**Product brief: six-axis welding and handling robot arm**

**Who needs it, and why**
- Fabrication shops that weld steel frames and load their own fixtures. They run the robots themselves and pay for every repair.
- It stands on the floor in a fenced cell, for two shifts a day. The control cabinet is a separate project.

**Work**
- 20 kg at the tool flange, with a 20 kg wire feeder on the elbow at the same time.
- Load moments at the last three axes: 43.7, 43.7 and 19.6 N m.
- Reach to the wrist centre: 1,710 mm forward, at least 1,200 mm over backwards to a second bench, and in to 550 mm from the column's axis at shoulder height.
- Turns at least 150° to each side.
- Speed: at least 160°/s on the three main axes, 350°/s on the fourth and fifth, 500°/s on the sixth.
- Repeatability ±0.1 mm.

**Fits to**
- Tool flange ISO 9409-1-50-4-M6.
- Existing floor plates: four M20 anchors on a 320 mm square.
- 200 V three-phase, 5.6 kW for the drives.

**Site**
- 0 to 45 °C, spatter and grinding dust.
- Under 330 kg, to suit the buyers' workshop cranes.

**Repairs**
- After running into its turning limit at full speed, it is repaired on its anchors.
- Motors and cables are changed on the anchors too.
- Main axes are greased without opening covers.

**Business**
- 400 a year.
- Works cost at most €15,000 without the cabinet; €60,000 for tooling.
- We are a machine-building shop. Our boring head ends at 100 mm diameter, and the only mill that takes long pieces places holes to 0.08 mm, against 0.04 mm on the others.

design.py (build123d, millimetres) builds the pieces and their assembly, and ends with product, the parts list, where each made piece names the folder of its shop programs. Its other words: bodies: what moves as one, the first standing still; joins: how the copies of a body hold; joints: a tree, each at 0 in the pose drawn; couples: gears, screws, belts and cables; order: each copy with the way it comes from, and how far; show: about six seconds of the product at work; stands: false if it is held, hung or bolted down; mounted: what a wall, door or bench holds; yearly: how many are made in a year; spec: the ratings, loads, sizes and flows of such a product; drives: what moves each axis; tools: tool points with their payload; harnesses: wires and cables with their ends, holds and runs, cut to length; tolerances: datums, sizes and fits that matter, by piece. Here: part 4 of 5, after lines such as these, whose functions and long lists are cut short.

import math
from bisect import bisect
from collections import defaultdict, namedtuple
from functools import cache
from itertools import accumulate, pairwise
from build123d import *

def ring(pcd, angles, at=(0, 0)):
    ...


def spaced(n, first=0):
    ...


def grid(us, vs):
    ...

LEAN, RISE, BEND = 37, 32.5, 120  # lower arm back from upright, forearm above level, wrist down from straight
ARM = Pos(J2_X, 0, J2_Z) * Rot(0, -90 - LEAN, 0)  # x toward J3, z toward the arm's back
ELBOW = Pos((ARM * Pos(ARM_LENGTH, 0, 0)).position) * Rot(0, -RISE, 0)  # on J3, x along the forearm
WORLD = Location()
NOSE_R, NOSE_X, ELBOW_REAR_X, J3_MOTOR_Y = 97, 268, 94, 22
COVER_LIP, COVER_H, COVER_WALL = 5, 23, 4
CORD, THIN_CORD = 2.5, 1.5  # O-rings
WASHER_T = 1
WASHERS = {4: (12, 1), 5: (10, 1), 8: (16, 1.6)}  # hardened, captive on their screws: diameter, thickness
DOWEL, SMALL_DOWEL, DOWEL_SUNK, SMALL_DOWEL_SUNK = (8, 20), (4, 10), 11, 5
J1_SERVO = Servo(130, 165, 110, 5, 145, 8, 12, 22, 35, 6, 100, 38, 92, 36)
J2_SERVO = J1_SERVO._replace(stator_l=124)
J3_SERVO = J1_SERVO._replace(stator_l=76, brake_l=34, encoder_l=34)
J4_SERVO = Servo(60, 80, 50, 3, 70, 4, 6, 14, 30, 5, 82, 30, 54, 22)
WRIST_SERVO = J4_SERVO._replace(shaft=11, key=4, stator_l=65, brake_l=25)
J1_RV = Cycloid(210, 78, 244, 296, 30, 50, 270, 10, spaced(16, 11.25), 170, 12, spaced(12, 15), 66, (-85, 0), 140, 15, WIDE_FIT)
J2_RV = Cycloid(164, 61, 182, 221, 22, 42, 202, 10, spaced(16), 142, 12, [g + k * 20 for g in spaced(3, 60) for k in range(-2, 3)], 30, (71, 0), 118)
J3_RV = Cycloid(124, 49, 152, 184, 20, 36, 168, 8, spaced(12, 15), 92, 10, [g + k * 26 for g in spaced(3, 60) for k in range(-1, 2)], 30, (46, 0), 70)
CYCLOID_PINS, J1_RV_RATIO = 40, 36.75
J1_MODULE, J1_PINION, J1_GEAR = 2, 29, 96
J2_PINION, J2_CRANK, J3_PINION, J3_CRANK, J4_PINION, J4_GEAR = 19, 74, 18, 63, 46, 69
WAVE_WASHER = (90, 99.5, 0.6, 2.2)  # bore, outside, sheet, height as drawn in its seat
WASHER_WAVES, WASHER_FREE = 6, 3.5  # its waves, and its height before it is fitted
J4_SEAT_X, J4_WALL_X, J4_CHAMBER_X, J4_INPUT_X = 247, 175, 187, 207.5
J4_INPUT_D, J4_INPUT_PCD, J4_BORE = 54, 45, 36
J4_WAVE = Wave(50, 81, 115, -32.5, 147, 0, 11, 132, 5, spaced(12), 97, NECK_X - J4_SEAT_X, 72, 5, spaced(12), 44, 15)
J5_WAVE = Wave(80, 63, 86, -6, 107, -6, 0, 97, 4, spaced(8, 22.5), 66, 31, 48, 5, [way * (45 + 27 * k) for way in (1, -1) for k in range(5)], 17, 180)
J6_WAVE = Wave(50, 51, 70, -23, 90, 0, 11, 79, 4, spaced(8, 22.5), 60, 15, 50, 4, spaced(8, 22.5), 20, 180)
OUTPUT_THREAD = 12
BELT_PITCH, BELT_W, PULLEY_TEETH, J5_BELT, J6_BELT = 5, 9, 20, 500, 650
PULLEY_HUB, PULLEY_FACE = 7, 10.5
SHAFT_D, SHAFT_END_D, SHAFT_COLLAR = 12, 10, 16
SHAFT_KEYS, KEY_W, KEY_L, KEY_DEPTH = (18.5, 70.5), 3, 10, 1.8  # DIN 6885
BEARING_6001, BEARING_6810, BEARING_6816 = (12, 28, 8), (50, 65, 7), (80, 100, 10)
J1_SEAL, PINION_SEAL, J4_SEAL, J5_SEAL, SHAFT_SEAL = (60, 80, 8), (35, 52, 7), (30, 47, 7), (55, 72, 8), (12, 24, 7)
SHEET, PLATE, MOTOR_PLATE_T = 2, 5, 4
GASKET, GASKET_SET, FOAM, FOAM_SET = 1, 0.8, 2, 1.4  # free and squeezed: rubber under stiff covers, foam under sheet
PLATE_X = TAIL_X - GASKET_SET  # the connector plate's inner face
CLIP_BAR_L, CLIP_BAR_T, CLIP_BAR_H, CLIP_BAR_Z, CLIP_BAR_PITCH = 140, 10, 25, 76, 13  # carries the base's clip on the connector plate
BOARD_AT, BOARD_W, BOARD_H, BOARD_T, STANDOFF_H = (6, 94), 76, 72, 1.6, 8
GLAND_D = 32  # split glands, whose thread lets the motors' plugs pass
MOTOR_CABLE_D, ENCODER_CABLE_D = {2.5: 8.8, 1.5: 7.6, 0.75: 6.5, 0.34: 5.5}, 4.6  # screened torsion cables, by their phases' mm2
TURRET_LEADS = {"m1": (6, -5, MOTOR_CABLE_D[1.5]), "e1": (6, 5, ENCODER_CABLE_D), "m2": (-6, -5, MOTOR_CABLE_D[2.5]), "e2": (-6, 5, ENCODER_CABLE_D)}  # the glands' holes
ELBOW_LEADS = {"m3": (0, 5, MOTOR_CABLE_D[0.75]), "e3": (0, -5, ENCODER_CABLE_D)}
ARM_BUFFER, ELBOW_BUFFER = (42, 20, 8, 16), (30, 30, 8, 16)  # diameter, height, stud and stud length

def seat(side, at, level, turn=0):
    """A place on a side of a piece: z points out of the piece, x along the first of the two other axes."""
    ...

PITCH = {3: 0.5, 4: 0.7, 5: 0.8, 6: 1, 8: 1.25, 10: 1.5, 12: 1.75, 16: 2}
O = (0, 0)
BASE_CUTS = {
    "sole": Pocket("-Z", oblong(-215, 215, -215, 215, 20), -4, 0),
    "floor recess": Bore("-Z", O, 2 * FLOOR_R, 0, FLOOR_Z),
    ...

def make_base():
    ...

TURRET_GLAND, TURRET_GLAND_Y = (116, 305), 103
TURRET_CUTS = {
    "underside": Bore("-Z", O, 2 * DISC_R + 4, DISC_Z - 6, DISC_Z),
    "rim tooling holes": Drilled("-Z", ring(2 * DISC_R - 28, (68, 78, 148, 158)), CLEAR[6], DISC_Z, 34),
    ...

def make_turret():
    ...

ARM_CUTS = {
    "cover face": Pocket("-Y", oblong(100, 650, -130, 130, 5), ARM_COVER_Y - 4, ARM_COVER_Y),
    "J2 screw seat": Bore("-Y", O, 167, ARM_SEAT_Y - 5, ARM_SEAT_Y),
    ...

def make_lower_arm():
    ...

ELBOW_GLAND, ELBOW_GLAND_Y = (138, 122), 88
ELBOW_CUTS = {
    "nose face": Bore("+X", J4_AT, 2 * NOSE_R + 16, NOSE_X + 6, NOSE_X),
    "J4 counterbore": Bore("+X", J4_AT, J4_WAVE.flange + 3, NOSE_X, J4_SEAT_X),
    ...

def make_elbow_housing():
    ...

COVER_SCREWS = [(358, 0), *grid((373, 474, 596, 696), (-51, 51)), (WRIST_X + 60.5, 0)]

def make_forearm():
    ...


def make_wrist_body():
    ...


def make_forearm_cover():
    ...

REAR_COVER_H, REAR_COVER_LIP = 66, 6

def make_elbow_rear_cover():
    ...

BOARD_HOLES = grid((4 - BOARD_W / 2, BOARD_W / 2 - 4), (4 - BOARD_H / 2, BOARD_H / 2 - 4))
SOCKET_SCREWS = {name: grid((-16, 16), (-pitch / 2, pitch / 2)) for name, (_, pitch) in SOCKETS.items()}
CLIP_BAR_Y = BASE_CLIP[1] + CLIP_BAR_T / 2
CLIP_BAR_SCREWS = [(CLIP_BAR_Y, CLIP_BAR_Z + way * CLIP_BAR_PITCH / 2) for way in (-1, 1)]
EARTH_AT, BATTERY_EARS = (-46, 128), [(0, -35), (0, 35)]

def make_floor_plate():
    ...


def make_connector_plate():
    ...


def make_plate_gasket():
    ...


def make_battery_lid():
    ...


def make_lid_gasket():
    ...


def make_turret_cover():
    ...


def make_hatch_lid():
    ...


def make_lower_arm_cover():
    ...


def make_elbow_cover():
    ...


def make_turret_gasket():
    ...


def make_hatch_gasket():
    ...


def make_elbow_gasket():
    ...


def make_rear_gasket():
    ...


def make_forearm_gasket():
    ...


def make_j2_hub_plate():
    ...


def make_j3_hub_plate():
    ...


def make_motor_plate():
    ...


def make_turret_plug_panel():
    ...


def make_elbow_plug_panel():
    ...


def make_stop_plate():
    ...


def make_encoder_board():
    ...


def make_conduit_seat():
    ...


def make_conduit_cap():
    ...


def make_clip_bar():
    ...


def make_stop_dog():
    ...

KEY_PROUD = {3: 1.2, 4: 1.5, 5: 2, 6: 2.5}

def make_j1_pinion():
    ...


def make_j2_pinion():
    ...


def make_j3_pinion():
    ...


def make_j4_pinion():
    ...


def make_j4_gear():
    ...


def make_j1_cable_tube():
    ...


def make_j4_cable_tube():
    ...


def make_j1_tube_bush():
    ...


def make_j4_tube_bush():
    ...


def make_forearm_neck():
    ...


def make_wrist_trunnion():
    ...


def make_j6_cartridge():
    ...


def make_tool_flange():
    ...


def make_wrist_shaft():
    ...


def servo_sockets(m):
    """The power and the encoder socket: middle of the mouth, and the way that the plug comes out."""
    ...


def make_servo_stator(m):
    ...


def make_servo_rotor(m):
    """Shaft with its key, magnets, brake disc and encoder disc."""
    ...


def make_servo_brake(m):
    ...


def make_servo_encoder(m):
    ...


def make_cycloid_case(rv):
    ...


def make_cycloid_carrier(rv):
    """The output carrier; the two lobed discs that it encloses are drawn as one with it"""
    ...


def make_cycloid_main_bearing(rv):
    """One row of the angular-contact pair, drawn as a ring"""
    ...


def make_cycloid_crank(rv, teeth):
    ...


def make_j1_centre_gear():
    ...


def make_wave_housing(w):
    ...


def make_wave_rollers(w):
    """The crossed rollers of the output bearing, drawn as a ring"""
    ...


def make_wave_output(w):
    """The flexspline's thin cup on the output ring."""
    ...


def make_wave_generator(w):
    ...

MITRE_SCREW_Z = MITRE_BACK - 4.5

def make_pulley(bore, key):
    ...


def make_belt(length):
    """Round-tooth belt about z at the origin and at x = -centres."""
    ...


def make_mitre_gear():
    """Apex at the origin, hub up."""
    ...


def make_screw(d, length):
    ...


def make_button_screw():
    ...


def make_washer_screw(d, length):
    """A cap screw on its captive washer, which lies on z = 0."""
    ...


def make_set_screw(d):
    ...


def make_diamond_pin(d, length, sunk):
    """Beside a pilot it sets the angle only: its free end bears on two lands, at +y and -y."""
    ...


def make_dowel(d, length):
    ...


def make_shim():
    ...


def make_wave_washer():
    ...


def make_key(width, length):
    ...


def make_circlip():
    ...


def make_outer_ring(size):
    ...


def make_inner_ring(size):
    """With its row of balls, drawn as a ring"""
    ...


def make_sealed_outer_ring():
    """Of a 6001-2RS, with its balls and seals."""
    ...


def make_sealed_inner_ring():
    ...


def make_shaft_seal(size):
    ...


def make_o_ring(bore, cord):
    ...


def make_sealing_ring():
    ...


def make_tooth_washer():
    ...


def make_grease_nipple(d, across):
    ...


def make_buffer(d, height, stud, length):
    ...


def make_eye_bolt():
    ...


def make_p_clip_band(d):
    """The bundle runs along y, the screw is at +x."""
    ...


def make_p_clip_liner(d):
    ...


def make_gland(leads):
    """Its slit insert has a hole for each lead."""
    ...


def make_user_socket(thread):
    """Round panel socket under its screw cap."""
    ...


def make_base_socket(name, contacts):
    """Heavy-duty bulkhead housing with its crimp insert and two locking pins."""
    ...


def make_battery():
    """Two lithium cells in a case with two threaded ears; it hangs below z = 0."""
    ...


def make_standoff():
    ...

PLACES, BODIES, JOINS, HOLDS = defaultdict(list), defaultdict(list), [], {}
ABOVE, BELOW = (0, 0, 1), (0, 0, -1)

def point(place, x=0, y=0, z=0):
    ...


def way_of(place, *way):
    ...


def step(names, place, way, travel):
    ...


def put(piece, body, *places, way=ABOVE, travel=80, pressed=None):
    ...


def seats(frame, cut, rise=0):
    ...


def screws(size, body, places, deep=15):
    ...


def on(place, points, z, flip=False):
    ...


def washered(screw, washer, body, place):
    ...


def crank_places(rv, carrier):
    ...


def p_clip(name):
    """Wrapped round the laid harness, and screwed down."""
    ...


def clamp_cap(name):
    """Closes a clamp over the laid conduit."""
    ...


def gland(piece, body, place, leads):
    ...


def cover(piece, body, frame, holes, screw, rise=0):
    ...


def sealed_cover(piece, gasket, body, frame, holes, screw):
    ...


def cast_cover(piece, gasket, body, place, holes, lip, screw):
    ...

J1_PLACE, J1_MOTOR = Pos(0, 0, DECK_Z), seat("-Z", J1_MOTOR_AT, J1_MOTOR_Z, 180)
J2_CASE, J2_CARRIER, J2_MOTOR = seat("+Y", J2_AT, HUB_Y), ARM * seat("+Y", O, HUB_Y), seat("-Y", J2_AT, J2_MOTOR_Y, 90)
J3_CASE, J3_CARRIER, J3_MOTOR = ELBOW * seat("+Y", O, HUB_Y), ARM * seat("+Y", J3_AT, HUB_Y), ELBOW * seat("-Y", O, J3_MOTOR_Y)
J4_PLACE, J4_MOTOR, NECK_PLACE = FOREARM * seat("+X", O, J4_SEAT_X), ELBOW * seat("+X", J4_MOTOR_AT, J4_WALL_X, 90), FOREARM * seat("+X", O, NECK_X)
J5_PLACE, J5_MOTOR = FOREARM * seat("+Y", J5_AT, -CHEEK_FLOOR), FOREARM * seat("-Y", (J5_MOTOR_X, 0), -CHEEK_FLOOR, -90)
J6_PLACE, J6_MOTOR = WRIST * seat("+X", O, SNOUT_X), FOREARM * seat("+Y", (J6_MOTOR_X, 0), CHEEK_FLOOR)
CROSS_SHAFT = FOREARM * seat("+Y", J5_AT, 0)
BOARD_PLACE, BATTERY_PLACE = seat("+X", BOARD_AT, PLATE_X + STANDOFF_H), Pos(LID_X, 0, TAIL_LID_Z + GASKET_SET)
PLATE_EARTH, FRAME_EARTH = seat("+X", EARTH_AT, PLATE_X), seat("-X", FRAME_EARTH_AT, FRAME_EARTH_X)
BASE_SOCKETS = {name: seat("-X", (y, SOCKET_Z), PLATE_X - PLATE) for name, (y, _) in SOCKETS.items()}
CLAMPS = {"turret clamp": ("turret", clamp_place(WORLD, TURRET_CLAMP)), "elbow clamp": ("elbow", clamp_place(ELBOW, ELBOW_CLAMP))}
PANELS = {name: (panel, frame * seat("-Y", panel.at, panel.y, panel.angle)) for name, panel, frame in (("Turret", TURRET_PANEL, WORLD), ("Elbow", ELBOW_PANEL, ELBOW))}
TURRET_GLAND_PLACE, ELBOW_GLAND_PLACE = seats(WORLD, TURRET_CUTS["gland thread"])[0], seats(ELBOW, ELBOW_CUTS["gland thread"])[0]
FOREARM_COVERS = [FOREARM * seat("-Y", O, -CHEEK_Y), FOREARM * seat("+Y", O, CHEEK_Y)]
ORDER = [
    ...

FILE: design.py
    {"group": "connector plate", "steps": [
        put("Connector plate", "base", seat("+X", O, PLATE_X - PLATE)),
        put("Clip bar", "base", Pos(PLATE_X, CLIP_BAR_Y, CLIP_BAR_Z), way=(1, 0, 0)), screws("M5x16", "base", [seat("-X", p, PLATE_X - PLATE) for p in CLIP_BAR_SCREWS]),
        *(put(f"{name} socket", "base", place) for name, place in BASE_SOCKETS.items()), screws("M4x8", "base", [p for name, place in BASE_SOCKETS.items() for p in on(place, SOCKET_SCREWS[name], 4)]),
        put("Standoff", "base", *on(BOARD_PLACE, BOARD_HOLES, -STANDOFF_H)), put("Encoder board", "base", BOARD_PLACE), screws("M3x6", "base", on(BOARD_PLACE, BOARD_HOLES, BOARD_T)),
        *washered("M5x6", "Tooth washer", "base", PLATE_EARTH), *p_clip("base clip")]},
    *washered("M5x6", "Tooth washer", "base", FRAME_EARTH), step(["@connector plate"], WORLD, (-1, 0, 0), 130),
    screws("M5x16", "base", seats(WORLD, BASE_CUTS["plate screws"], PLATE + GASKET_SET)),
    *p_clip("turret clip"), gland("Turret gland", "turret", TURRET_GLAND_PLACE, TURRET_LEADS),
    # The arm's harness is laid into the open clamps, and the wrist's is drawn through the J4 tube.
    *(put("Conduit seat", body, place * Rot(0, 0, 180), way=(0, -1, 0)) for body, place in CLAMPS.values()), *(s for name in CLAMPS for s in clamp_cap(name)),
    gland("Elbow gland", "elbow", ELBOW_GLAND_PLACE, ELBOW_LEADS), *p_clip("elbow clip"), *p_clip("wrist clip"), *p_clip("forearm clip"),
    # covers
    *cover("Floor plate", "base", WORLD, BASE_CUTS["floor screws"], "Button screw"), *cover("Lower arm cover", "lower arm", ARM, ARM_CUTS["cover screws"], "Screw M6x12"),
    *sealed_cover("Turret cover", "Turret gasket", "turret", WORLD, TURRET_CUTS["cover screws"], "Screw M6x12"),
    screws("M8x12", "turret", seats(WORLD, TURRET_CUTS["sill screws"], SHEET + FOAM_SET)),
    *sealed_cover("Hatch lid", "Hatch gasket", "turret", WORLD, TURRET_CUTS["hatch screws"], "Screw M5x10"),
    *sealed_cover("Elbow cover", "Elbow gasket", "elbow", ELBOW, ELBOW_CUTS["cover screws"], "Screw M6x12"),
    *cast_cover("Elbow rear cover", "Rear gasket", "elbow", ELBOW * seat("-X", O, ELBOW_REAR_X, 180), ELBOW_CUTS["rear screws"].points, REAR_COVER_LIP, "M5x16"),
    *(s for place in FOREARM_COVERS for s in cast_cover("Forearm cover", "Forearm gasket", "forearm", place, COVER_SCREWS, COVER_LIP, "M4x12"))]


def copies(name, piece):
    return [place * piece for place in PLACES[name]]


if __name__ == "__main__":
    assembly = Compound(children=[
        *copies("Base", make_base()),  # Base
        *copies("Turret", make_turret()),  # Turret
        *copies("Lower arm", make_lower_arm()),  # Lower arm
        *copies("Elbow housing", make_elbow_housing()),  # Elbow housing
        *copies("Elbow rear cover", make_elbow_rear_cover()),  # Elbow rear cover
        *copies("Forearm neck", make_forearm_neck()),  # Forearm neck
        *copies("Forearm", make_forearm()),  # Forearm
        *copies("Forearm cover", make_forearm_cover()),  # Forearm cover
        *copies("Wrist body", make_wrist_body()),  # Wrist body
        *copies("Wrist trunnion", make_wrist_trunnion()),  # Wrist trunnion
        *copies("J6 cartridge", make_j6_cartridge()),  # J6 cartridge
        *copies("Wrist shaft", make_wrist_shaft()),  # Wrist shaft
        *copies("Tool flange", make_tool_flange()),  # Tool flange
        *copies("J1 pinion", make_j1_pinion()),  # J1 pinion
        *copies("J2 pinion", make_j2_pinion()),  # J2 pinion
        *copies("J3 pinion", make_j3_pinion()),  # J3 pinion
        *copies("J4 pinion", make_j4_pinion()),  # J4 pinion
        *copies("J4 gear", make_j4_gear()),  # J4 gear
        *copies("J1 cable tube", make_j1_cable_tube()),  # J1 cable tube
        *copies("J4 cable tube", make_j4_cable_tube()),  # J4 cable tube
        *copies("Floor plate", make_floor_plate()),  # Floor plate
        *copies("Connector plate", make_connector_plate()),  # Connector plate
        *copies("Plate gasket", make_plate_gasket()),  # Plate gasket
        *copies("Battery lid", make_battery_lid()),  # Battery lid
        *copies("Lid gasket", make_lid_gasket()),  # Lid gasket
        *copies("Turret cover", make_turret_cover()),  # Turret cover
        *copies("Hatch lid", make_hatch_lid()),  # Hatch lid
        *copies("Lower arm cover", make_lower_arm_cover()),  # Lower arm cover
        *copies("Elbow cover", make_elbow_cover()),  # Elbow cover
        *copies("Motor plate", make_motor_plate()),  # Motor plate
        *copies("Turret gasket", make_turret_gasket()),  # Turret gasket
        *copies("Hatch gasket", make_hatch_gasket()),  # Hatch gasket
        *copies("Elbow gasket", make_elbow_gasket()),  # Elbow gasket
        *copies("Rear gasket", make_rear_gasket()),  # Rear gasket
        *copies("Forearm gasket", make_forearm_gasket()),  # Forearm gasket
        *copies("J2 hub plate", make_j2_hub_plate()),  # J2 hub plate
        *copies("J3 hub plate", make_j3_hub_plate()),  # J3 hub plate
        *copies("J1 tube bush", make_j1_tube_bush()),  # J1 tube bush
        *copies("J4 tube bush", make_j4_tube_bush()),  # J4 tube bush
        *copies("Turret plug panel", make_turret_plug_panel()),  # Turret plug panel
        *copies("Elbow plug panel", make_elbow_plug_panel()),  # Elbow plug panel
        *copies("Stop plate", make_stop_plate()),  # Stop plate
        *copies("Stop dog", make_stop_dog()),  # Stop dog
        *copies("Clip bar", make_clip_bar()),  # Clip bar
        *copies("Conduit seat", make_conduit_seat()),  # Conduit seat
        *copies("Conduit cap", make_conduit_cap()),  # Conduit cap
        *copies("Encoder board", make_encoder_board()),  # Encoder board
        *copies("J1 motor stator", make_servo_stator(J1_SERVO)),  # J1 motor stator
        *copies("J1 motor rotor", make_servo_rotor(J1_SERVO)),  # J1 motor rotor
        *copies("J1 motor brake", make_servo_brake(J1_SERVO)),  # J1 motor brake
        *copies("J1 motor encoder", make_servo_encoder(J1_SERVO)),  # J1 motor encoder
        *copies("J2 motor stator", make_servo_stator(J2_SERVO)),  # J2 motor stator
        *copies("J2 motor rotor", make_servo_rotor(J2_SERVO)),  # J2 motor rotor
        *copies("J2 motor brake", make_servo_brake(J2_SERVO)),  # J2 motor brake
        *copies("J2 motor encoder", make_servo_encoder(J2_SERVO)),  # J2 motor encoder
        *copies("J3 motor stator", make_servo_stator(J3_SERVO)),  # J3 motor stator
        *copies("J3 motor rotor", make_servo_rotor(J3_SERVO)),  # J3 motor rotor
        *copies("J3 motor brake", make_servo_brake(J3_SERVO)),  # J3 motor brake
        *copies("J3 motor encoder", make_servo_encoder(J3_SERVO)),  # J3 motor encoder
        *copies("J4 motor stator", make_servo_stator(J4_SERVO)),  # J4 motor stator
        *copies("J4 motor rotor", make_servo_rotor(J4_SERVO)),  # J4 motor rotor
        *copies("J4 motor brake", make_servo_brake(J4_SERVO)),  # J4 motor brake
        *copies("J4 motor encoder", make_servo_encoder(J4_SERVO)),  # J4 motor encoder
        *copies("Wrist motor stator", make_servo_stator(WRIST_SERVO)),  # Wrist motor stator
        *copies("Wrist motor rotor", make_servo_rotor(WRIST_SERVO)),  # Wrist motor rotor
        *copies("Wrist motor brake", make_servo_brake(WRIST_SERVO)),  # Wrist motor brake
        *copies("Wrist motor encoder", make_servo_encoder(WRIST_SERVO)),  # Wrist motor encoder
        *copies("J1 reducer case", make_cycloid_case(J1_RV)),  # J1 reducer case
        *copies("J1 reducer carrier", make_cycloid_carrier(J1_RV)),  # J1 reducer carrier
        *copies("J1 main bearing", make_cycloid_main_bearing(J1_RV)),  # J1 main bearing
        *copies("J1 centre gear", make_j1_centre_gear()),  # J1 centre gear
        *copies("O-ring 240x2.5", make_o_ring(240, CORD)),  # O-ring 240x2.5
        *copies("O-ring 178x2.5", make_o_ring(178, CORD)),  # O-ring 178x2.5
        *copies("O-ring 148x2.5", make_o_ring(148, CORD)),  # O-ring 148x2.5
        *copies("O-ring 140x2.5", make_o_ring(140, CORD)),  # O-ring 140x2.5
        *copies("O-ring 118x2.5", make_o_ring(118, CORD)),  # O-ring 118x2.5
        *copies("O-ring 70x2.5", make_o_ring(70, CORD)),  # O-ring 70x2.5
        *copies("O-ring 66x2.5", make_o_ring(66, CORD)),  # O-ring 66x2.5
        *copies("O-ring 56x2.5", make_o_ring(56, CORD)),  # O-ring 56x2.5
        *copies("O-ring 115x1.5", make_o_ring(115, THIN_CORD)),  # O-ring 115x1.5
        *copies("O-ring 110x1.5", make_o_ring(110, THIN_CORD)),  # O-ring 110x1.5
        *copies("O-ring 62x1.5", make_o_ring(62, THIN_CORD)),  # O-ring 62x1.5
        *copies("O-ring 58x1.5", make_o_ring(58, THIN_CORD)),  # O-ring 58x1.5
        *copies("O-ring 50x1.5", make_o_ring(50, THIN_CORD)),  # O-ring 50x1.5
        *copies("O-ring 30x1.5", make_o_ring(30, THIN_CORD)),  # O-ring 30x1.5
        *copies("O-ring 20x1.5", make_o_ring(20, THIN_CORD)),  # O-ring 20x1.5
        *copies("Sealing ring", make_sealing_ring()),  # Sealing ring
        *copies("Tooth washer", make_tooth_washer()),  # Tooth washer
        *copies("Wave washer", make_wave_washer()),  # Wave washer
        *copies("Mitre shim", make_shim()),  # Mitre shim
        *copies("J2 reducer case", make_cycloid_case(J2_RV)),  # J2 reducer case
        *copies("J2 reducer carrier", make_cycloid_carrier(J2_RV)),  # J2 reducer carrier
        *copies("J2 main bearing", make_cycloid_main_bearing(J2_RV)),  # J2 main bearing
        *copies("J2 crank", make_cycloid_crank(J2_RV, J2_CRANK)),  # J2 crank
        *copies("J3 reducer case", make_cycloid_case(J3_RV)),  # J3 reducer case
        *copies("J3 reducer carrier", make_cycloid_carrier(J3_RV)),  # J3 reducer carrier
        *copies("J3 main bearing", make_cycloid_main_bearing(J3_RV)),  # J3 main bearing
        *copies("J3 crank", make_cycloid_crank(J3_RV, J3_CRANK)),  # J3 crank
        *copies("J4 reducer housing", make_wave_housing(J4_WAVE)),  # J4 reducer housing
        *copies("J4 crossed rollers", make_wave_rollers(J4_WAVE)),  # J4 crossed rollers
        *copies("J4 flexspline", make_wave_output(J4_WAVE)),  # J4 flexspline
        *copies("J4 wave generator", make_wave_generator(J4_WAVE)),  # J4 wave generator
        *copies("J5 reducer housing", make_wave_housing(J5_WAVE)),  # J5 reducer housing
        *copies("J5 crossed rollers", make_wave_rollers(J5_WAVE)),  # J5 crossed rollers
        *copies("J5 flexspline", make_wave_output(J5_WAVE)),  # J5 flexspline
        *copies("J5 wave generator", make_wave_generator(J5_WAVE)),  # J5 wave generator
        *copies("J6 reducer housing", make_wave_housing(J6_WAVE)),  # J6 reducer housing
        *copies("J6 crossed rollers", make_wave_rollers(J6_WAVE)),  # J6 crossed rollers
        *copies("J6 flexspline", make_wave_output(J6_WAVE)),  # J6 flexspline
        *copies("J6 wave generator", make_wave_generator(J6_WAVE)),  # J6 wave generator
        *copies("Bearing 6001 outer ring", make_sealed_outer_ring()),  # Bearing 6001 outer ring
        *copies("Bearing 6001 inner ring", make_sealed_inner_ring()),  # Bearing 6001 inner ring
        *copies("Bearing 6810 outer ring", make_outer_ring(BEARING_6810)),  # Bearing 6810 outer ring
        *copies("Bearing 6810 inner ring", make_inner_ring(BEARING_6810)),  # Bearing 6810 inner ring
        *copies("Bearing 6816 outer ring", make_outer_ring(BEARING_6816)),  # Bearing 6816 outer ring
        *copies("Bearing 6816 inner ring", make_inner_ring(BEARING_6816)),  # Bearing 6816 inner ring
        *copies("J1 tube seal", make_shaft_seal(J1_SEAL)),  # J1 tube seal
        *copies("Pinion seal", make_shaft_seal(PINION_SEAL)),  # Pinion seal
        *copies("J4 tube seal", make_shaft_seal(J4_SEAL)),  # J4 tube seal
        *copies("J5 seal", make_shaft_seal(J5_SEAL)),  # J5 seal
        *copies("Wrist shaft seal", make_shaft_seal(SHAFT_SEAL)),  # Wrist shaft seal
        *copies("J5 belt", make_belt(J5_BELT)),  # J5 belt
        *copies("J6 belt", make_belt(J6_BELT)),  # J6 belt
        *copies("Key 3x3x10", make_key(KEY_W, KEY_L)),  # Key 3x3x10
        *copies("Elbow buffer", make_buffer(*ELBOW_BUFFER)),  # Elbow buffer
        *copies("Arm buffer", make_buffer(*ARM_BUFFER)),  # Arm buffer
        *copies("Turret gland", make_gland(TURRET_LEADS)),  # Turret gland
        *copies("Elbow gland", make_gland(ELBOW_LEADS)),  # Elbow gland
        *copies("Feeder socket", make_user_socket(20)),  # Feeder socket
        *copies("Sensor socket", make_user_socket(16)),  # Sensor socket
        *copies("P-clip 12 band", make_p_clip_band(12)),  # P-clip 12 band
        *copies("P-clip 12 liner", make_p_clip_liner(12)),  # P-clip 12 liner
        *copies("P-clip 18 band", make_p_clip_band(18)),  # P-clip 18 band
        *copies("P-clip 18 liner", make_p_clip_liner(18)),  # P-clip 18 liner
        *copies("P-clip 25 band", make_p_clip_band(25)),  # P-clip 25 band
        *copies("P-clip 25 liner", make_p_clip_liner(25)),  # P-clip 25 liner
        *copies("Pulley", make_pulley(WRIST_SERVO.shaft, WRIST_SERVO.key)),  # Pulley
        *copies("Cross shaft pulley", make_pulley(SHAFT_END_D, KEY_W)),  # Cross shaft pulley
        *copies("Mitre gear", make_mitre_gear()),  # Mitre gear
        *copies("Circlip", make_circlip()),  # Circlip
        *copies("Dowel", make_dowel(*DOWEL)),  # Dowel
        *copies("Diamond pin", make_diamond_pin(*DOWEL, DOWEL_SUNK)),  # Diamond pin
        *copies("Small diamond pin", make_diamond_pin(*SMALL_DOWEL, SMALL_DOWEL_SUNK)),  # Small diamond pin
        *copies("Small dowel", make_dowel(*SMALL_DOWEL)),  # Small dowel
        *copies("Grease nipple", make_grease_nipple(6, 7)),  # Grease nipple
        *copies("J1 grease nipple", make_grease_nipple(10, 11)),  # J1 grease nipple
        *copies("Eye bolt", make_eye_bolt()),  # Eye bolt
        *copies("Power socket", make_base_socket("Power", grid(range(-9, 10, 6), range(-27, 28, 6)))),  # Power socket
        *copies("Signal socket", make_base_socket("Signal", grid(range(-10, 11, 4), range(-21, 22, 7)))),  # Signal socket
        *copies("Battery", make_battery()),  # Battery
        *copies("Standoff", make_standoff()),  # Standoff
        *copies("Set screw", make_set_screw(4)),  # Set screw
        *copies("Plug M8", make_set_screw(8)),  # Plug M8
        *copies("Plug M12", make_set_screw(12)),  # Plug M12
        *copies("Button screw", make_button_screw()),  # Button screw
        *copies("Screw M3x6", make_screw(3, 6)),  # Screw M3x6
        *copies("Screw M4x8", make_screw(4, 8)),  # Screw M4x8
        *copies("Screw M4x10", make_screw(4, 10)),  # Screw M4x10
        *copies("Screw M4x12", make_screw(4, 12)),  # Screw M4x12
        *copies("Screw M4x16", make_screw(4, 16)),  # Screw M4x16
        *copies("Screw M4x20", make_screw(4, 20)),  # Screw M4x20
        *copies("Screw M5x6", make_screw(5, 6)),  # Screw M5x6
        *copies("Screw M5x10", make_screw(5, 10)),  # Screw M5x10
        *copies("Screw M5x12", make_screw(5, 12)),  # Screw M5x12
        *copies("Screw M5x16", make_screw(5, 16)),  # Screw M5x16
        *copies("Screw M5x20", make_screw(5, 20)),  # Screw M5x20
        *copies("Screw M6x8", make_screw(6, 8)),  # Screw M6x8
        *copies("Screw M6x12", make_screw(6, 12)),  # Screw M6x12
        *copies("Screw M6x30", make_screw(6, 30)),  # Screw M6x30
        *copies("Screw M6x45", make_screw(6, 45)),  # Screw M6x45
        *copies("Screw M6x55", make_screw(6, 55)),  # Screw M6x55
        *copies("Screw M8x12", make_screw(8, 12)),  # Screw M8x12
        *copies("Screw M8x25", make_screw(8, 25)),  # Screw M8x25
        *copies("Screw M8x30", make_screw(8, 30)),  # Screw M8x30
        *copies("Screw M10x35", make_screw(10, 35)),  # Screw M10x35
        *copies("Screw M10x45", make_screw(10, 45)),  # Screw M10x45
        *copies("Screw M12x40", make_screw(12, 40)),  # Screw M12x40
        *copies("Screw M12x45", make_screw(12, 45)),  # Screw M12x45
        *copies("Screw M16x45", make_screw(16, 45)),  # Screw M16x45
        *copies("Washer screw M4x10", make_washer_screw(4, 10)),  # Washer screw M4x10
        *copies("Washer screw M5x16", make_washer_screw(5, 16)),  # Washer screw M5x16
        *copies("Washer screw M5x25", make_washer_screw(5, 25)),  # Washer screw M5x25
        *copies("Washer screw M8x30", make_washer_screw(8, 30)),  # Washer screw M8x30
    ])


# ================================================================ the product
CREAM, BLUE = "#f1ebd8 paint", "#0f2f66 paint"
GEAR_STEEL, CAST_ALLOY, SHEET_STEEL = "case-hardening steel 16MnCr5", "aluminium A356", "steel DC01"

# Pilots over 100 across, beyond the boring head, are circle-milled to size with a finishing pass
MADE = {"Base": ("cast iron", BLUE), "Turret": ("ductile iron", CREAM), "Forearm neck": ("aluminium 6061-T6", CREAM),
        **dict.fromkeys(("Lower arm", "Elbow housing", "Elbow rear cover", "Forearm", "Forearm cover", "Wrist body"), (CAST_ALLOY, CREAM)),
        **dict.fromkeys(("Wrist trunnion", "J6 cartridge", "Wrist shaft", "Tool flange", "J1 cable tube", "J4 cable tube"), ("steel C45", "blackened steel")),
        **dict.fromkeys(("J1 pinion", "J2 pinion", "J3 pinion", "J4 pinion", "J4 gear"), (GEAR_STEEL, "ground steel")),
        **dict.fromkeys(("Floor plate", "Battery lid"), (SHEET_STEEL, BLUE)), "Connector plate": ("mild steel S235", BLUE),
        **dict.fromkeys(("Turret cover", "Hatch lid", "Lower arm cover", "Elbow cover"), ("aluminium 5052-H32", CREAM)),
        **dict.fromkeys(("Conduit seat", "Conduit cap"), ("aluminium 6061-T6", "black anodised")),
        **dict.fromkeys(("J2 hub plate", "J3 hub plate"), ("wear steel 450 HB", "zinc steel")), **dict.fromkeys(("J1 tube bush", "J4 tube bush"), ("acetal (POM)", "white plastic")),
        **dict.fromkeys(("Plate gasket", "Lid gasket", "Rear gasket", "Forearm gasket"), ("rubber NBR", "black rubber")),
        **dict.fromkeys(("Turret gasket", "Hatch gasket", "Elbow gasket"), ("foam", "black rubber")),
        "Stop plate": ("structural steel S355", "blackened steel"), "Stop dog": ("alloy steel 42CrMo4", "blackened steel"), "Clip bar": ("aluminium 6061-T6", "aluminium"),
        **dict.fromkeys(("Turret plug panel", "Elbow plug panel"), (SHEET_STEEL, "zinc steel")), "Motor plate": ("mild steel S235", "zinc steel"), "Encoder board": ("FR4", "green plastic")}


def female(d, points, start, end):
    return [{"male": False, "d": d, "pitch": PITCH[d], "from": [*p, start], "to": [*p, end]} for p in points]


def male(d, length, pitch=0):
    return [{"male": True, "d": d, "pitch": pitch or PITCH[d], "from": [0, 0, 0], "to": [0, 0, -length]}]


def radial(start, end, z):
    return [{"male": False, "d": 4, "pitch": PITCH[4], "from": [start, 0, z], "to": [end, 0, z]}]


def bought(name, material, finish, grams, threads=None, **more):
    return {"bought": name, "material": material, "finish": finish, "grams": grams, **({"threads": threads} if threads else {}), **more}


def servo_pieces(name, m, rating, kg):
    unit = f"AC servomotor 200 V {rating}, {5000 if m.frame > 100 else 6000} rpm at most, {m.frame} flange, shaft seal, 24 V spring brake, 17-bit absolute encoder"
    shaft_end = female(6, [O], m.shaft_l, m.shaft_l - 16) if m.frame > 100 else None
    return {f"{name} motor stator": bought(unit, "steel", "black paint", round(560 * kg)), f"{name} motor rotor": bought(unit, "steel", "bright steel", round(240 * kg), shaft_end),
            f"{name} motor brake": bought(unit, "steel", "black paint", round(170 * kg)), f"{name} motor encoder": bought(unit, "PBT", "black plastic", round(30 * kg))}


def cycloid_pieces(axis, rv, unit, case, carrier, row, driven):
    return {f"{axis} reducer case": bought(unit, "alloy steel", "grey steel", case), f"{axis} main bearing": bought(unit, "bearing steel", "ground steel", row),
            f"{axis} reducer carrier": bought(unit, "alloy steel", "grey steel", carrier, female(rv.hub_bolt, ring(rv.hub_pcd, rv.hub_angles), 0, 20)),
            "J1 centre gear" if rv is J1_RV else f"{axis} crank": bought(unit, "hardened alloy steel", "ground steel", driven)}


def wave_pieces(axis, w, unit, housing, rollers, output, plug):
    input_end = female(4, ring(J4_INPUT_PCD, spaced(6)), J4_INPUT_X - J4_SEAT_X, J4_INPUT_X - J4_SEAT_X + 6.3) if w is J4_WAVE else None
    return {f"{axis} reducer housing": bought(unit, "alloy steel", "blackened steel", housing), f"{axis} crossed rollers": bought(unit, "bearing steel", "ground steel", rollers),
            f"{axis} flexspline": bought(unit, "alloy steel", "blackened steel", output, female(w.hub_bolt, ring(w.hub_pcd, w.hub_angles), w.face, w.face - OUTPUT_THREAD)),
            f"{axis} wave generator": bought(unit, "alloy steel", "bright steel", plug, input_end)}


def washer_screw_piece(d, length, grams):
    outside, thickness = WASHERS[d]
    unit = f"socket head cap screw M{d} x {length}, class 12.9, with captive hardened washer {outside} x {thickness}"
    return {f"Washer screw M{d}x{length}": bought(unit, "alloy steel", "blackened steel", grams, male(d, length - thickness))}


def clip_pieces(d, band, liner):
    unit = f"P-clip {d} mm, band 12 wide, rubber-lined steel, M5"
    return {f"P-clip {d} band": bought(unit, "zinc steel", "zinc steel", band, flexible=True), f"P-clip {d} liner": bought(unit, "rubber", "black rubber", liner, flexible=True)}


PIECES = {
    **{name: {"folder": name.lower().replace(" ", "_"), "material": material, "finish": finish} for name, (material, finish) in MADE.items()},
    **servo_pieces("J1", J1_SERVO, "1.5 kW 7.2 N m", 8.6), **servo_pieces("J2", J2_SERVO, "2.2 kW 10.5 N m", 10.7), **servo_pieces("J3", J3_SERVO, "1.2 kW 3.8 N m", 6.6),
    **servo_pieces("J4", J4_SERVO, "400 W 1.27 N m", 1.7), **servo_pieces("Wrist", WRIST_SERVO, "300 W 0.95 N m", 1.45),
    **cycloid_pieces("J1", J1_RV, "cycloidal reducer, hollow, size 150, 36.75 to 1, 1470 N m, tilting moment 5400 N m and 10800 at most, with centre gear", 8700, 16500, 750, 2800),
    **cycloid_pieces("J2", J2_RV, "cycloidal reducer, size 125, 40 pins, 1225 N m and 3060 in starts", 3900, 8000, 350, 400),
    **cycloid_pieces("J3", J3_RV, "cycloidal reducer, size 60, 40 pins, 600 N m", 2900, 3900, 250, 320),
    **wave_pieces("J4", J4_WAVE, "strain wave reducer, size 32 with hollow shaft and crossed rollers, 50 to 1, 76 N m", 2660, 30, 850, 450),
    **wave_pieces("J5", J5_WAVE, "strain wave reducer, flat unit 25 with input shaft, 80 to 1, 63 N m", 680, 20, 360, 220),
    **wave_pieces("J6", J6_WAVE, "strain wave reducer, unit 20, 50 to 1, 25 N m", 530, 18, 290, 130),
    **{f"Bearing 6001 {race} ring": bought("deep groove ball bearing 6001-2RS C3, 12 x 28 x 8", "bearing steel", "ground steel", grams) for race, grams in (("outer", 16), ("inner", 6))},
    **{f"Bearing {code} {race} ring": bought("thin section bearing {} x {} x {}, radial".format(*size), "bearing steel", "ground steel", grams)
       for code, size, grams in ((6810, BEARING_6810, 26), (6816, BEARING_6816, 75)) for race in ("outer", "inner")},
    **{name: bought("rotary shaft seal {} x {} x {}, type A, fkm".format(*size), "rubber FKM", "black rubber", grams)
       for name, size, grams in (("J1 tube seal", J1_SEAL, 38), ("Pinion seal", PINION_SEAL, 18), ("J4 tube seal", J4_SEAL, 16), ("J5 seal", J5_SEAL, 30), ("Wrist shaft seal", SHAFT_SEAL, 4))},
    **{name: {"bought": name.replace("O-ring", "ORING"), "material": "rubber NBR"} for name in PLACES if name.startswith("O-ring")},
    "Sealing ring": bought("copper washer DIN 7603 A 6 x 10 x 1", "copper", "copper", 0.4), "Tooth washer": bought("serrated lock washer DIN 6798 A 5.3", "spring steel", "zinc steel", 0.3),
    **{f"{axis} belt": bought(f"timing belt round-tooth 5 mm, 9 wide, endless, {length} long, {length // BELT_PITCH} teeth", "rubber", "black rubber", round(length / 30), flexible=True)
       for axis, length in (("J5", J5_BELT), ("J6", J6_BELT))},
    **{name: bought(f"timing pulley HTD 5M, 20 teeth, 9 mm belt, bore {bore}, keyway", "aluminium 6061", "aluminium", 26, radial(bore / 2 + KEY_PROUD[key], 12, PULLEY_HUB / 2))
       for name, bore, key in (("Pulley", WRIST_SERVO.shaft, WRIST_SERVO.key), ("Cross shaft pulley", SHAFT_END_D, KEY_W))},
    "Mitre gear": bought("mitre gear, module 1.5, 20 teeth, hardened, bore 10, keyway", "hardened alloy steel", "blackened steel", 42, radial(6.2, 11, MITRE_SCREW_Z)),
    "Key 3x3x10": bought("parallel key DIN6885 A 3 x 3 x 10, steel C45", "steel C45", "bright steel", 0.7), "Mitre shim": bought("shim ring 10 x 16 x 0.5, steel, DIN 988", "steel", "bright steel", 0.5),
    "Wave washer": bought("wave spring washer for bearing preload {} x {} x {}, {} waves, free height {}".format(*WAVE_WASHER[:3], WASHER_WAVES, WASHER_FREE), "spring steel", "blackened steel", 6.7, flexible=True),
    "Circlip": bought("shaft circlip DIN 471 12 x 1", "spring steel", "blackened steel", 0.6, flexible=True),
    "Dowel": {"bought": "ISO2338 8x20"}, "Small dowel": {"bought": "ISO2338 4x10"}, "Set screw": {"bought": "ISO4026 M4x4"},
    "Diamond pin": bought("diamond locating pin 8 x 20, shank p6, head f7, hardened and ground", "hardened alloy steel", "ground steel", 6.2),
    "Small diamond pin": bought("diamond locating pin 4 x 10, shank p6, head f7, hardened and ground", "hardened alloy steel", "ground steel", 0.7),
    **{f"Plug M{d}": {"bought": f"ISO4026 M{d}x{d}", "finish": "blackened steel"} for d in (8, 12)},
    **washer_screw_piece(4, 10, 2.6), **washer_screw_piece(5, 16, 3.9), **washer_screw_piece(5, 25, 5.1), **washer_screw_piece(8, 30, 18.5),
    "Button screw": {"bought": "ISO7380 M5x10", "finish": "blackened steel"},
    **{name: {"bought": name.replace("Screw", "ISO4762"), "finish": "blackened steel"} for name in PLACES if name.startswith("Screw")},
    "Grease nipple": bought("grease nipple M6, DIN 71412 A, straight", "zinc steel", "zinc steel", 3, male(6, 5.5)),
    "J1 grease nipple": bought("grease nipple M10x1, DIN 71412 A, straight", "zinc steel", "zinc steel", 7, male(10, 5.5, 1)),
    "Eye bolt": bought("eye bolt DIN580 M12, 340 kg, steel C15E, yellow zinc-plated", "forged steel C15E", "brass", 163, male(12, 20.5)),
    "Elbow buffer": bought("urethane stop buffer 30 x 30 on a steel plate, stud M8", "urethane on steel", "#d2a63c plastic", 45, male(*ELBOW_BUFFER[2:])),
    "Arm buffer": bought("urethane stop buffer 42 x 20 on a steel plate, stud M8", "urethane on steel", "#d2a63c plastic", 62, male(*ARM_BUFFER[2:])),
    **clip_pieces(12, 5.9, 1.3), **clip_pieces(18, 7.3, 1.9), **clip_pieces(25, 9, 2.6),
    **{name: bought(f"split cable gland M{GLAND_D}x1.5, polyamide, insert with {len(leads)} holes", "PA6", "black plastic", 28, male(GLAND_D, 10, 1.5))
       for name, leads in (("Turret gland", TURRET_LEADS), ("Elbow gland", ELBOW_LEADS))},
    "Feeder socket": bought("circular panel socket M20, 4 pins and screen, 60 V 4 A, with cap, M12 socket at the back", "PA6", "black plastic", 35, male(20, 12, 1.5)),
    "Sensor socket": bought("circular panel socket M16, 2 pins and screen, 60 V 2 A, with cap, M8 socket at the back", "PA6", "black plastic", 20, male(16, 12, 1.5)),
    "Power socket": bought("heavy-duty bulkhead socket 16B, 40 crimp contacts and earth, 500 V 16 A", "aluminium", "grey paint", 250),
    "Signal socket": bought("heavy-duty bulkhead socket 10B, 42 crimp contacts and earth, 250 V 10 A", "aluminium", "grey paint", 190),
    "Battery": bought("lithium thionyl chloride battery pack 3.6 V 7.2 Ah, primary, fused, with leads and two brass inserts", "ABS", "black plastic", 62, female(5, BATTERY_EARS, 0, -10)),
    "Standoff": bought("male-female hexagon standoff M3 x 8 + 3, brass", "brass", "brass", 2, male(3, PLATE) + female(3, [O], STANDOFF_H, STANDOFF_H - 6))}


def hinge(name, on_body, moves, place, axis=ABOVE, limits=None):
    return {"name": name, "type": "hinge", "on": on_body, "moves": moves, "at": point(place), "axis": way_of(place, *axis), **({"range": limits} if limits else {})}


def couple(follows, drive, ratio, follower, driver, **how):
    return {"follows": follows, "drive": drive, "ratio": ratio, "between": [follower, driver], **how}


# Stops stand 1 to 3 degrees past both ends of J1, J2 and J3; the wrist's ends are the controller's alone.
JOINTS = [
    hinge("J1", "base", "turret", J1_PLACE, limits=[-170, 170]), hinge("J2", "turret", "lower arm", J2_CASE, limits=[LEAN - 100, LEAN + 155]),
    hinge("J3", "lower arm", "elbow", J3_CASE, limits=[RISE - LEAN - 170, RISE - LEAN + 80]), hinge("J4", "elbow", "forearm", J4_PLACE, limits=[-180, 180]),
    hinge("J5", "forearm", "wrist", CROSS_SHAFT, limits=[-140 - BEND, 140 - BEND]), hinge("J6", "wrist", "flange", J6_PLACE, limits=[-360, 360]),
    *(hinge(name, body, name, place) for name, body, place in (
        ("J1 input", "turret", J1_PLACE), ("J1 rotor", "turret", J1_MOTOR), ("J2 rotor", "turret", J2_MOTOR), ("J3 rotor", "elbow", J3_MOTOR),
        ("J4 input", "elbow", J4_PLACE), ("J4 rotor", "elbow", J4_MOTOR), ("J5 input", "forearm", J5_PLACE), ("J5 rotor", "forearm", J5_MOTOR),
        ("J6 input", "wrist", J6_PLACE), ("J6 cross shaft", "wrist", CROSS_SHAFT), ("J6 rotor", "forearm", J6_MOTOR),
        *((f"{axis} crank {k + 1}", "lower arm", p) for axis, rv, carrier in (("J2", J2_RV, J2_CARRIER), ("J3", J3_RV, J3_CARRIER)) for k, p in enumerate(crank_places(rv, carrier)))))]
COUPLES = [
    couple("J1 input", "J1", -J1_RV_RATIO, "J1 centre gear-1", "J1 reducer carrier-1", unit=True), couple("J1 rotor", "J1 input", J1_GEAR / J1_PINION, "J1 pinion-1", "J1 centre gear-1"),
    *(couple(f"{axis} crank {k}", axis, way * CYCLOID_PINS, f"{axis} crank-{k}", f"{axis} reducer {part}-1", unit=True) for axis, way, part in (("J2", -1, "carrier"), ("J3", 1, "case")) for k in (1, 2, 3)),
    # The cranks' angles count from the carrier and the rotors' from the case: 156.8 to 1 in all at J2, 141 to 1 at J3.
    couple("J2 rotor", "J2 crank 1", J2_CRANK / J2_PINION + 1 / CYCLOID_PINS, "J2 pinion-1", "J2 crank-1", planet=True),
    couple("J3 rotor", "J3 crank 1", J3_CRANK / J3_PINION + 1 / CYCLOID_PINS, "J3 pinion-1", "J3 crank-1", planet=True),
    *(couple(f"{axis} input", axis, -w.ratio, f"{axis} wave generator-1", f"{axis} flexspline-1", unit=True) for axis, w in (("J4", J4_WAVE), ("J5", J5_WAVE), ("J6", J6_WAVE))),
    couple("J4 rotor", "J4 input", -J4_GEAR / J4_PINION, "J4 pinion-1", "J4 gear-1"),
    {"follows": "J5 rotor", "drive": "J5 input", "between": ["Pulley-2", "Pulley-1"], "belt": "J5 belt-1"},
    couple("J6 cross shaft", "J6 input", -1, "Mitre gear-2", "Mitre gear-1"),
    # Bending J5 turns the J6 rotor by the same angle as well, which the controller takes out
    {"follows": "J6 rotor", "drive": "J6 cross shaft", "between": ["Pulley-3", "Cross shaft pulley-1"], "belt": "J6 belt-1"}]
# Rated: the motor's torque times the ratio, less 15 to 20% in a cycloidal drive and 28 to 47% in a strain wave drive. Peak: within what the reducer bears at each start.
# J2's motor gives 1400 N m without end, against 1190 with both loads at full reach; it is listed at its reducer's rating.
DRIVES = [{"joint": joint, "by": [f"{motor} stator-{k}", f"{motor} rotor-{k}"], "rated": rated, "peak": peak, "speed": speed, "brake": True, **more} for joint, motor, k, rated, peak, speed, more in (
    ("J1", "J1 motor", 1, 700, 1800, 195, {}), ("J2", "J2 motor", 1, 1225, 3000, 190, {}), ("J3", "J3 motor", 1, 450, 1200, 180, {}),
    ("J4", "J4 motor", 1, 65, 190, 400, {}), ("J5", "Wrist motor", 1, 54, 135, 400, {}), ("J6", "Wrist motor", 2, 25, 56, 600, {"with": "J5"}))]

# ================================================================ wiring
# The controller stands in a cabinet of its own, with the servo amplifiers, the brake outputs and the stop circuit that cuts both.
# Rails at the power socket: 200 V three-phase from each amplifier (J1 9 A, J2 14 A, J3 5.2 A, J4 2.6 A, J5 and J6 1.9 A; three times that for seconds);
# 24 V 0.8 A for each main brake and 0.3 A for each wrist brake; protective earth from the socket's leading earth contact, by a welded splice, to each motor, the connector plate and the base.
# Rails at the signal socket: 5 V 0.6 A through the encoder board to six encoders; 24 V 3 A for the wire feeder and 0.3 A for its gas valve; 24 V 0.05 A through the torch's
# shock sensor. The battery's 3.6 V keeps the turn counters while the controller is off.
# Every circuit runs in a jacketed, screened torsion cable of its own: each motor with its brake, each encoder with its supply, the wire feeder, and the shock sensor.
# Each screen has its own pin in every plug. The motors' screens go to protective earth; the others, FG, to the board's standoffs and through the signal socket.
# Three harnesses part at latching plug pairs, snapped into a steel panel behind the turret's and the elbow's cover; motors, encoders and user circuits share no plug.
# Along J1 and J4, and in the conduit, the cables lie loose, so that each twists and slides by itself.
AXES = [(J1_SERVO, J1_MOTOR, "J1 motor", 1, 9, 1.5), (J2_SERVO, J2_MOTOR, "J2 motor", 1, 14, 2.5), (J3_SERVO, J3_MOTOR, "J3 motor", 1, 5.2, 0.75),  # amps, mm2
        (J4_SERVO, J4_MOTOR, "J4 motor", 1, 2.6, 0.34), (WRIST_SERVO, J5_MOTOR, "Wrist motor", 1, 1.9, 0.34), (WRIST_SERVO, J6_MOTOR, "Wrist motor", 2, 1.9, 0.34)]
CONDUIT = "conduit 32"  # highly flexible corrugated polyurethane, spatter-proof; a rubber cable star in each end takes the cables' pull
PAIR_D, FEEDER_CABLE_D, SENSOR_CABLE_D, BRAKE_MM2 = 3, 4.8, 3.9, 0.25


def encoder_nets(axis):
    return ["+5V", "GND", "VBAT", f"SD{axis}A", f"SD{axis}B", "FG"]


CONTROLLER_NETS = ["VIN", "GND", "FG", *(net for axis in range(1, 7) for net in encoder_nets(axis)[3:]), "FG"]


def end(on_copy, by, place, at, out, **more):
    return {"on": on_copy, "by": by, "at": point(place, *at), "out": way_of(place, *out), **more}


def breakout(place, at, along):
    return {"at": point(place, *at), "along": way_of(place, *along)}


def led(frame, *points):
    return [point(frame, *p) for p in points]


def run(cover, *via):
    return {"via": list(via), "cover": cover}


ENDS = {"Base": {**{name.lower(): end("Connector plate-1", f"heavy-duty {pins}", BASE_SOCKETS[name], (0, 0, -14), BELOW, drawn=f"{name} socket-1", amps=amps)
                    for name, pins, amps in (("Power", 40, 16), ("Signal", 42, 10))},
                 **{name: {"board": "Encoder board-1", "ref": f"J{k + 1}"} for k, name in enumerate(("controller", "axes12", "axes3456", "backup"))},
                 "battery": end("Battery-1", "lead", BATTERY_PLACE, (0, 28, -14), (0, 1, 0)), "star": {"by": "splice", **breakout(WORLD, (-250, -75, 86), (1, 0.1, -0.45))},
                 "jackets": {"by": "strip", **breakout(WORLD, (-218, -71, 72), (1, 0.1, -0.25))},
                 **{name: end(f"Screw M5x6-{k}", "ring M5", place, (0, 0, WASHER_T), out, row=way_of(place, *ABOVE))
                    for name, k, place, out in (("earth", 1, PLATE_EARTH, (0, -1, 0)), ("frame", 2, FRAME_EARTH, (-1, 0, 0)))}},
        "Arm": {name: end(f"{name.title()} socket-1", plug, seats(ELBOW, ELBOW_CUTS[f"{name} socket"])[0], (0, 0, -12), BELOW) for name, plug in (("feeder", "M12 5"), ("sensor", "M8 3"))},
        "Wrist": {}}
for (box, (panel, place)), (inner, outer) in zip(PANELS.items(), pairwise(ENDS)):
    for name, (family, pins, at) in panel.plugs.items():
        for own, other, way in ((inner, outer, BELOW), (outer, inner, ABOVE)):
            ENDS[own][name] = end(f"{box} plug panel-1", f"{family} 2x{pins}", place, (*at, SHEET / 2), way, row=way_of(place, 1, 0, 0), mates=f"{other}.{name}")
WIRES, CABLES, TAKEN = defaultdict(list), defaultdict(list), defaultdict(int)


def next_pin(name):
    TAKEN[name] += 1
    return str(TAKEN[name])


def connect(net, wire, amps, *stations):
    """A single wire in the connector box; a station without a pin gives its next free one."""
    WIRES["Base"].append([net, *(station if "." in station else f"{station}.{next_pin(station)}" for station in stations), wire, amps])


def cable(kind, d, cores, *stations):
    """A length in each harness, from the base outward; cores are (net, colour, amps)."""
    pins = {station: [next_pin(station) for _ in cores] for station in stations}
    for harness, (start, finish) in zip(ENDS, pairwise(stations)):
        CABLES[harness].append({"kind": f"{kind} FEP robot cable", "d": d, "from": start, "to": finish,
                                "cores": [[net, first, last, *more] for (net, *more), first, last in zip(cores, pins[start], pins[finish])]})
    return pins


for terminal in ("power.PE", "earth.1", "frame.1"):
    connect("PE", "2.5 mm2 PTFE flex green-yellow", 0, "star.1", terminal)
for net, colour in (("BAT", "red"), ("GND", "black")):
    connect(net, f"AWG24 {colour}", 0.01, "battery", "backup")
cable("2x0.2 screened twisted pair", SENSOR_CABLE_D, [("VIN", "red", 0.6), ("GND", "black", 0.6), ("FG", "screen", 0)], "signal", "controller")
for axis, (m, place, motor, k, amps, size) in enumerate(AXES, 1):
    large, crossed = m.frame > 100, (axis - 1) // 2  # how many panels its cables cross
    plugs = ("M17 7", "M12 8") if large else ("Micro-Fit 2x4", "Nano-Fit 2x3")
    angled = {"exit": way_of(place, 1 if m is J3_SERVO else -1, 0, 0), "keyed": f"a label, J{axis}"} if large else {"row": way_of(place, *((1, 0, 0) if m is J4_SERVO else ABOVE))}
    for name, part, plug, socket in zip((f"m{axis}", f"e{axis}"), ("stator", "encoder"), plugs, servo_sockets(m)):
        ENDS[list(ENDS)[crossed]][name] = end(f"{motor} {part}-{k}", plug, place, *socket, **angled)
    cores = [*((f"{phase}{axis}", colour, amps) for phase, colour in zip("UVW", ("red", "white", "black"))), ("PE", "green-yellow", 0), ("PE", "screen", 0),
             *((f"BRAKE{axis}{pole}", f"{colour} {BRAKE_MM2} mm2", 0.8 if large else 0.3) for pole, colour in zip("+-", ("yellow", "brown")))]
    pins = cable(f"4x{size} screened", MOTOR_CABLE_D[size], cores, "jackets", *[[], ["power 3-4"], ["power 5-6", "wrist power"]][crossed], f"m{axis}")
    for (net, colour, load), pin in zip(cores, pins["jackets"]):  # the stripped cores go on to the socket and the splice
        wire = f"{size} mm2 green-yellow" if net == "PE" else colour if "mm2" in colour else f"{size} mm2 {colour}"
        connect(net, f"{wire} PTFE flex", load, "star.1" if net == "PE" else "power", f"jackets.{pin}")
    cores = list(zip(encoder_nets(axis), ("red", "black", "orange", "blue", "violet", "screen"), (0.1, 0.1, 0.01, 0.02, 0.02, 0)))
    cable("5x0.2 screened twisted pair", ENCODER_CABLE_D, cores, "axes3456" if crossed else "axes12", *["encoders", "wrist signal"][:crossed], f"e{axis}")
    cable("2x0.14 screened twisted pair", PAIR_D, cores[3:], "signal", "controller")
connect("FG", "AWG22 PTFE green", 0, "signal.PE", "controller")
cable("4x0.34 screened", FEEDER_CABLE_D, [("FEED+", "orange", 3), ("FEED-", "grey", 3), ("GAS+", "pink", 0.3), ("GAS-", "brown", 0.3), ("FG", "screen", 0)], "signal", "user", "feeder")
cable("2x0.2 screened twisted pair", SENSOR_CABLE_D, [("SHOCK1", "white", 0.05), ("SHOCK2", "brown", 0.05), ("FG", "screen", 0)], "signal", "user", "sensor")

HOLDS |= {"column fork": breakout(WORLD, (TURRET_GLAND[0] - 14, 10, TURRET_GLAND[1]), (0.4, 1, 0)), "barrel fork": breakout(ELBOW, (ELBOW_GLAND[0], 25, ELBOW_GLAND[1]), (0, 1, 0))}
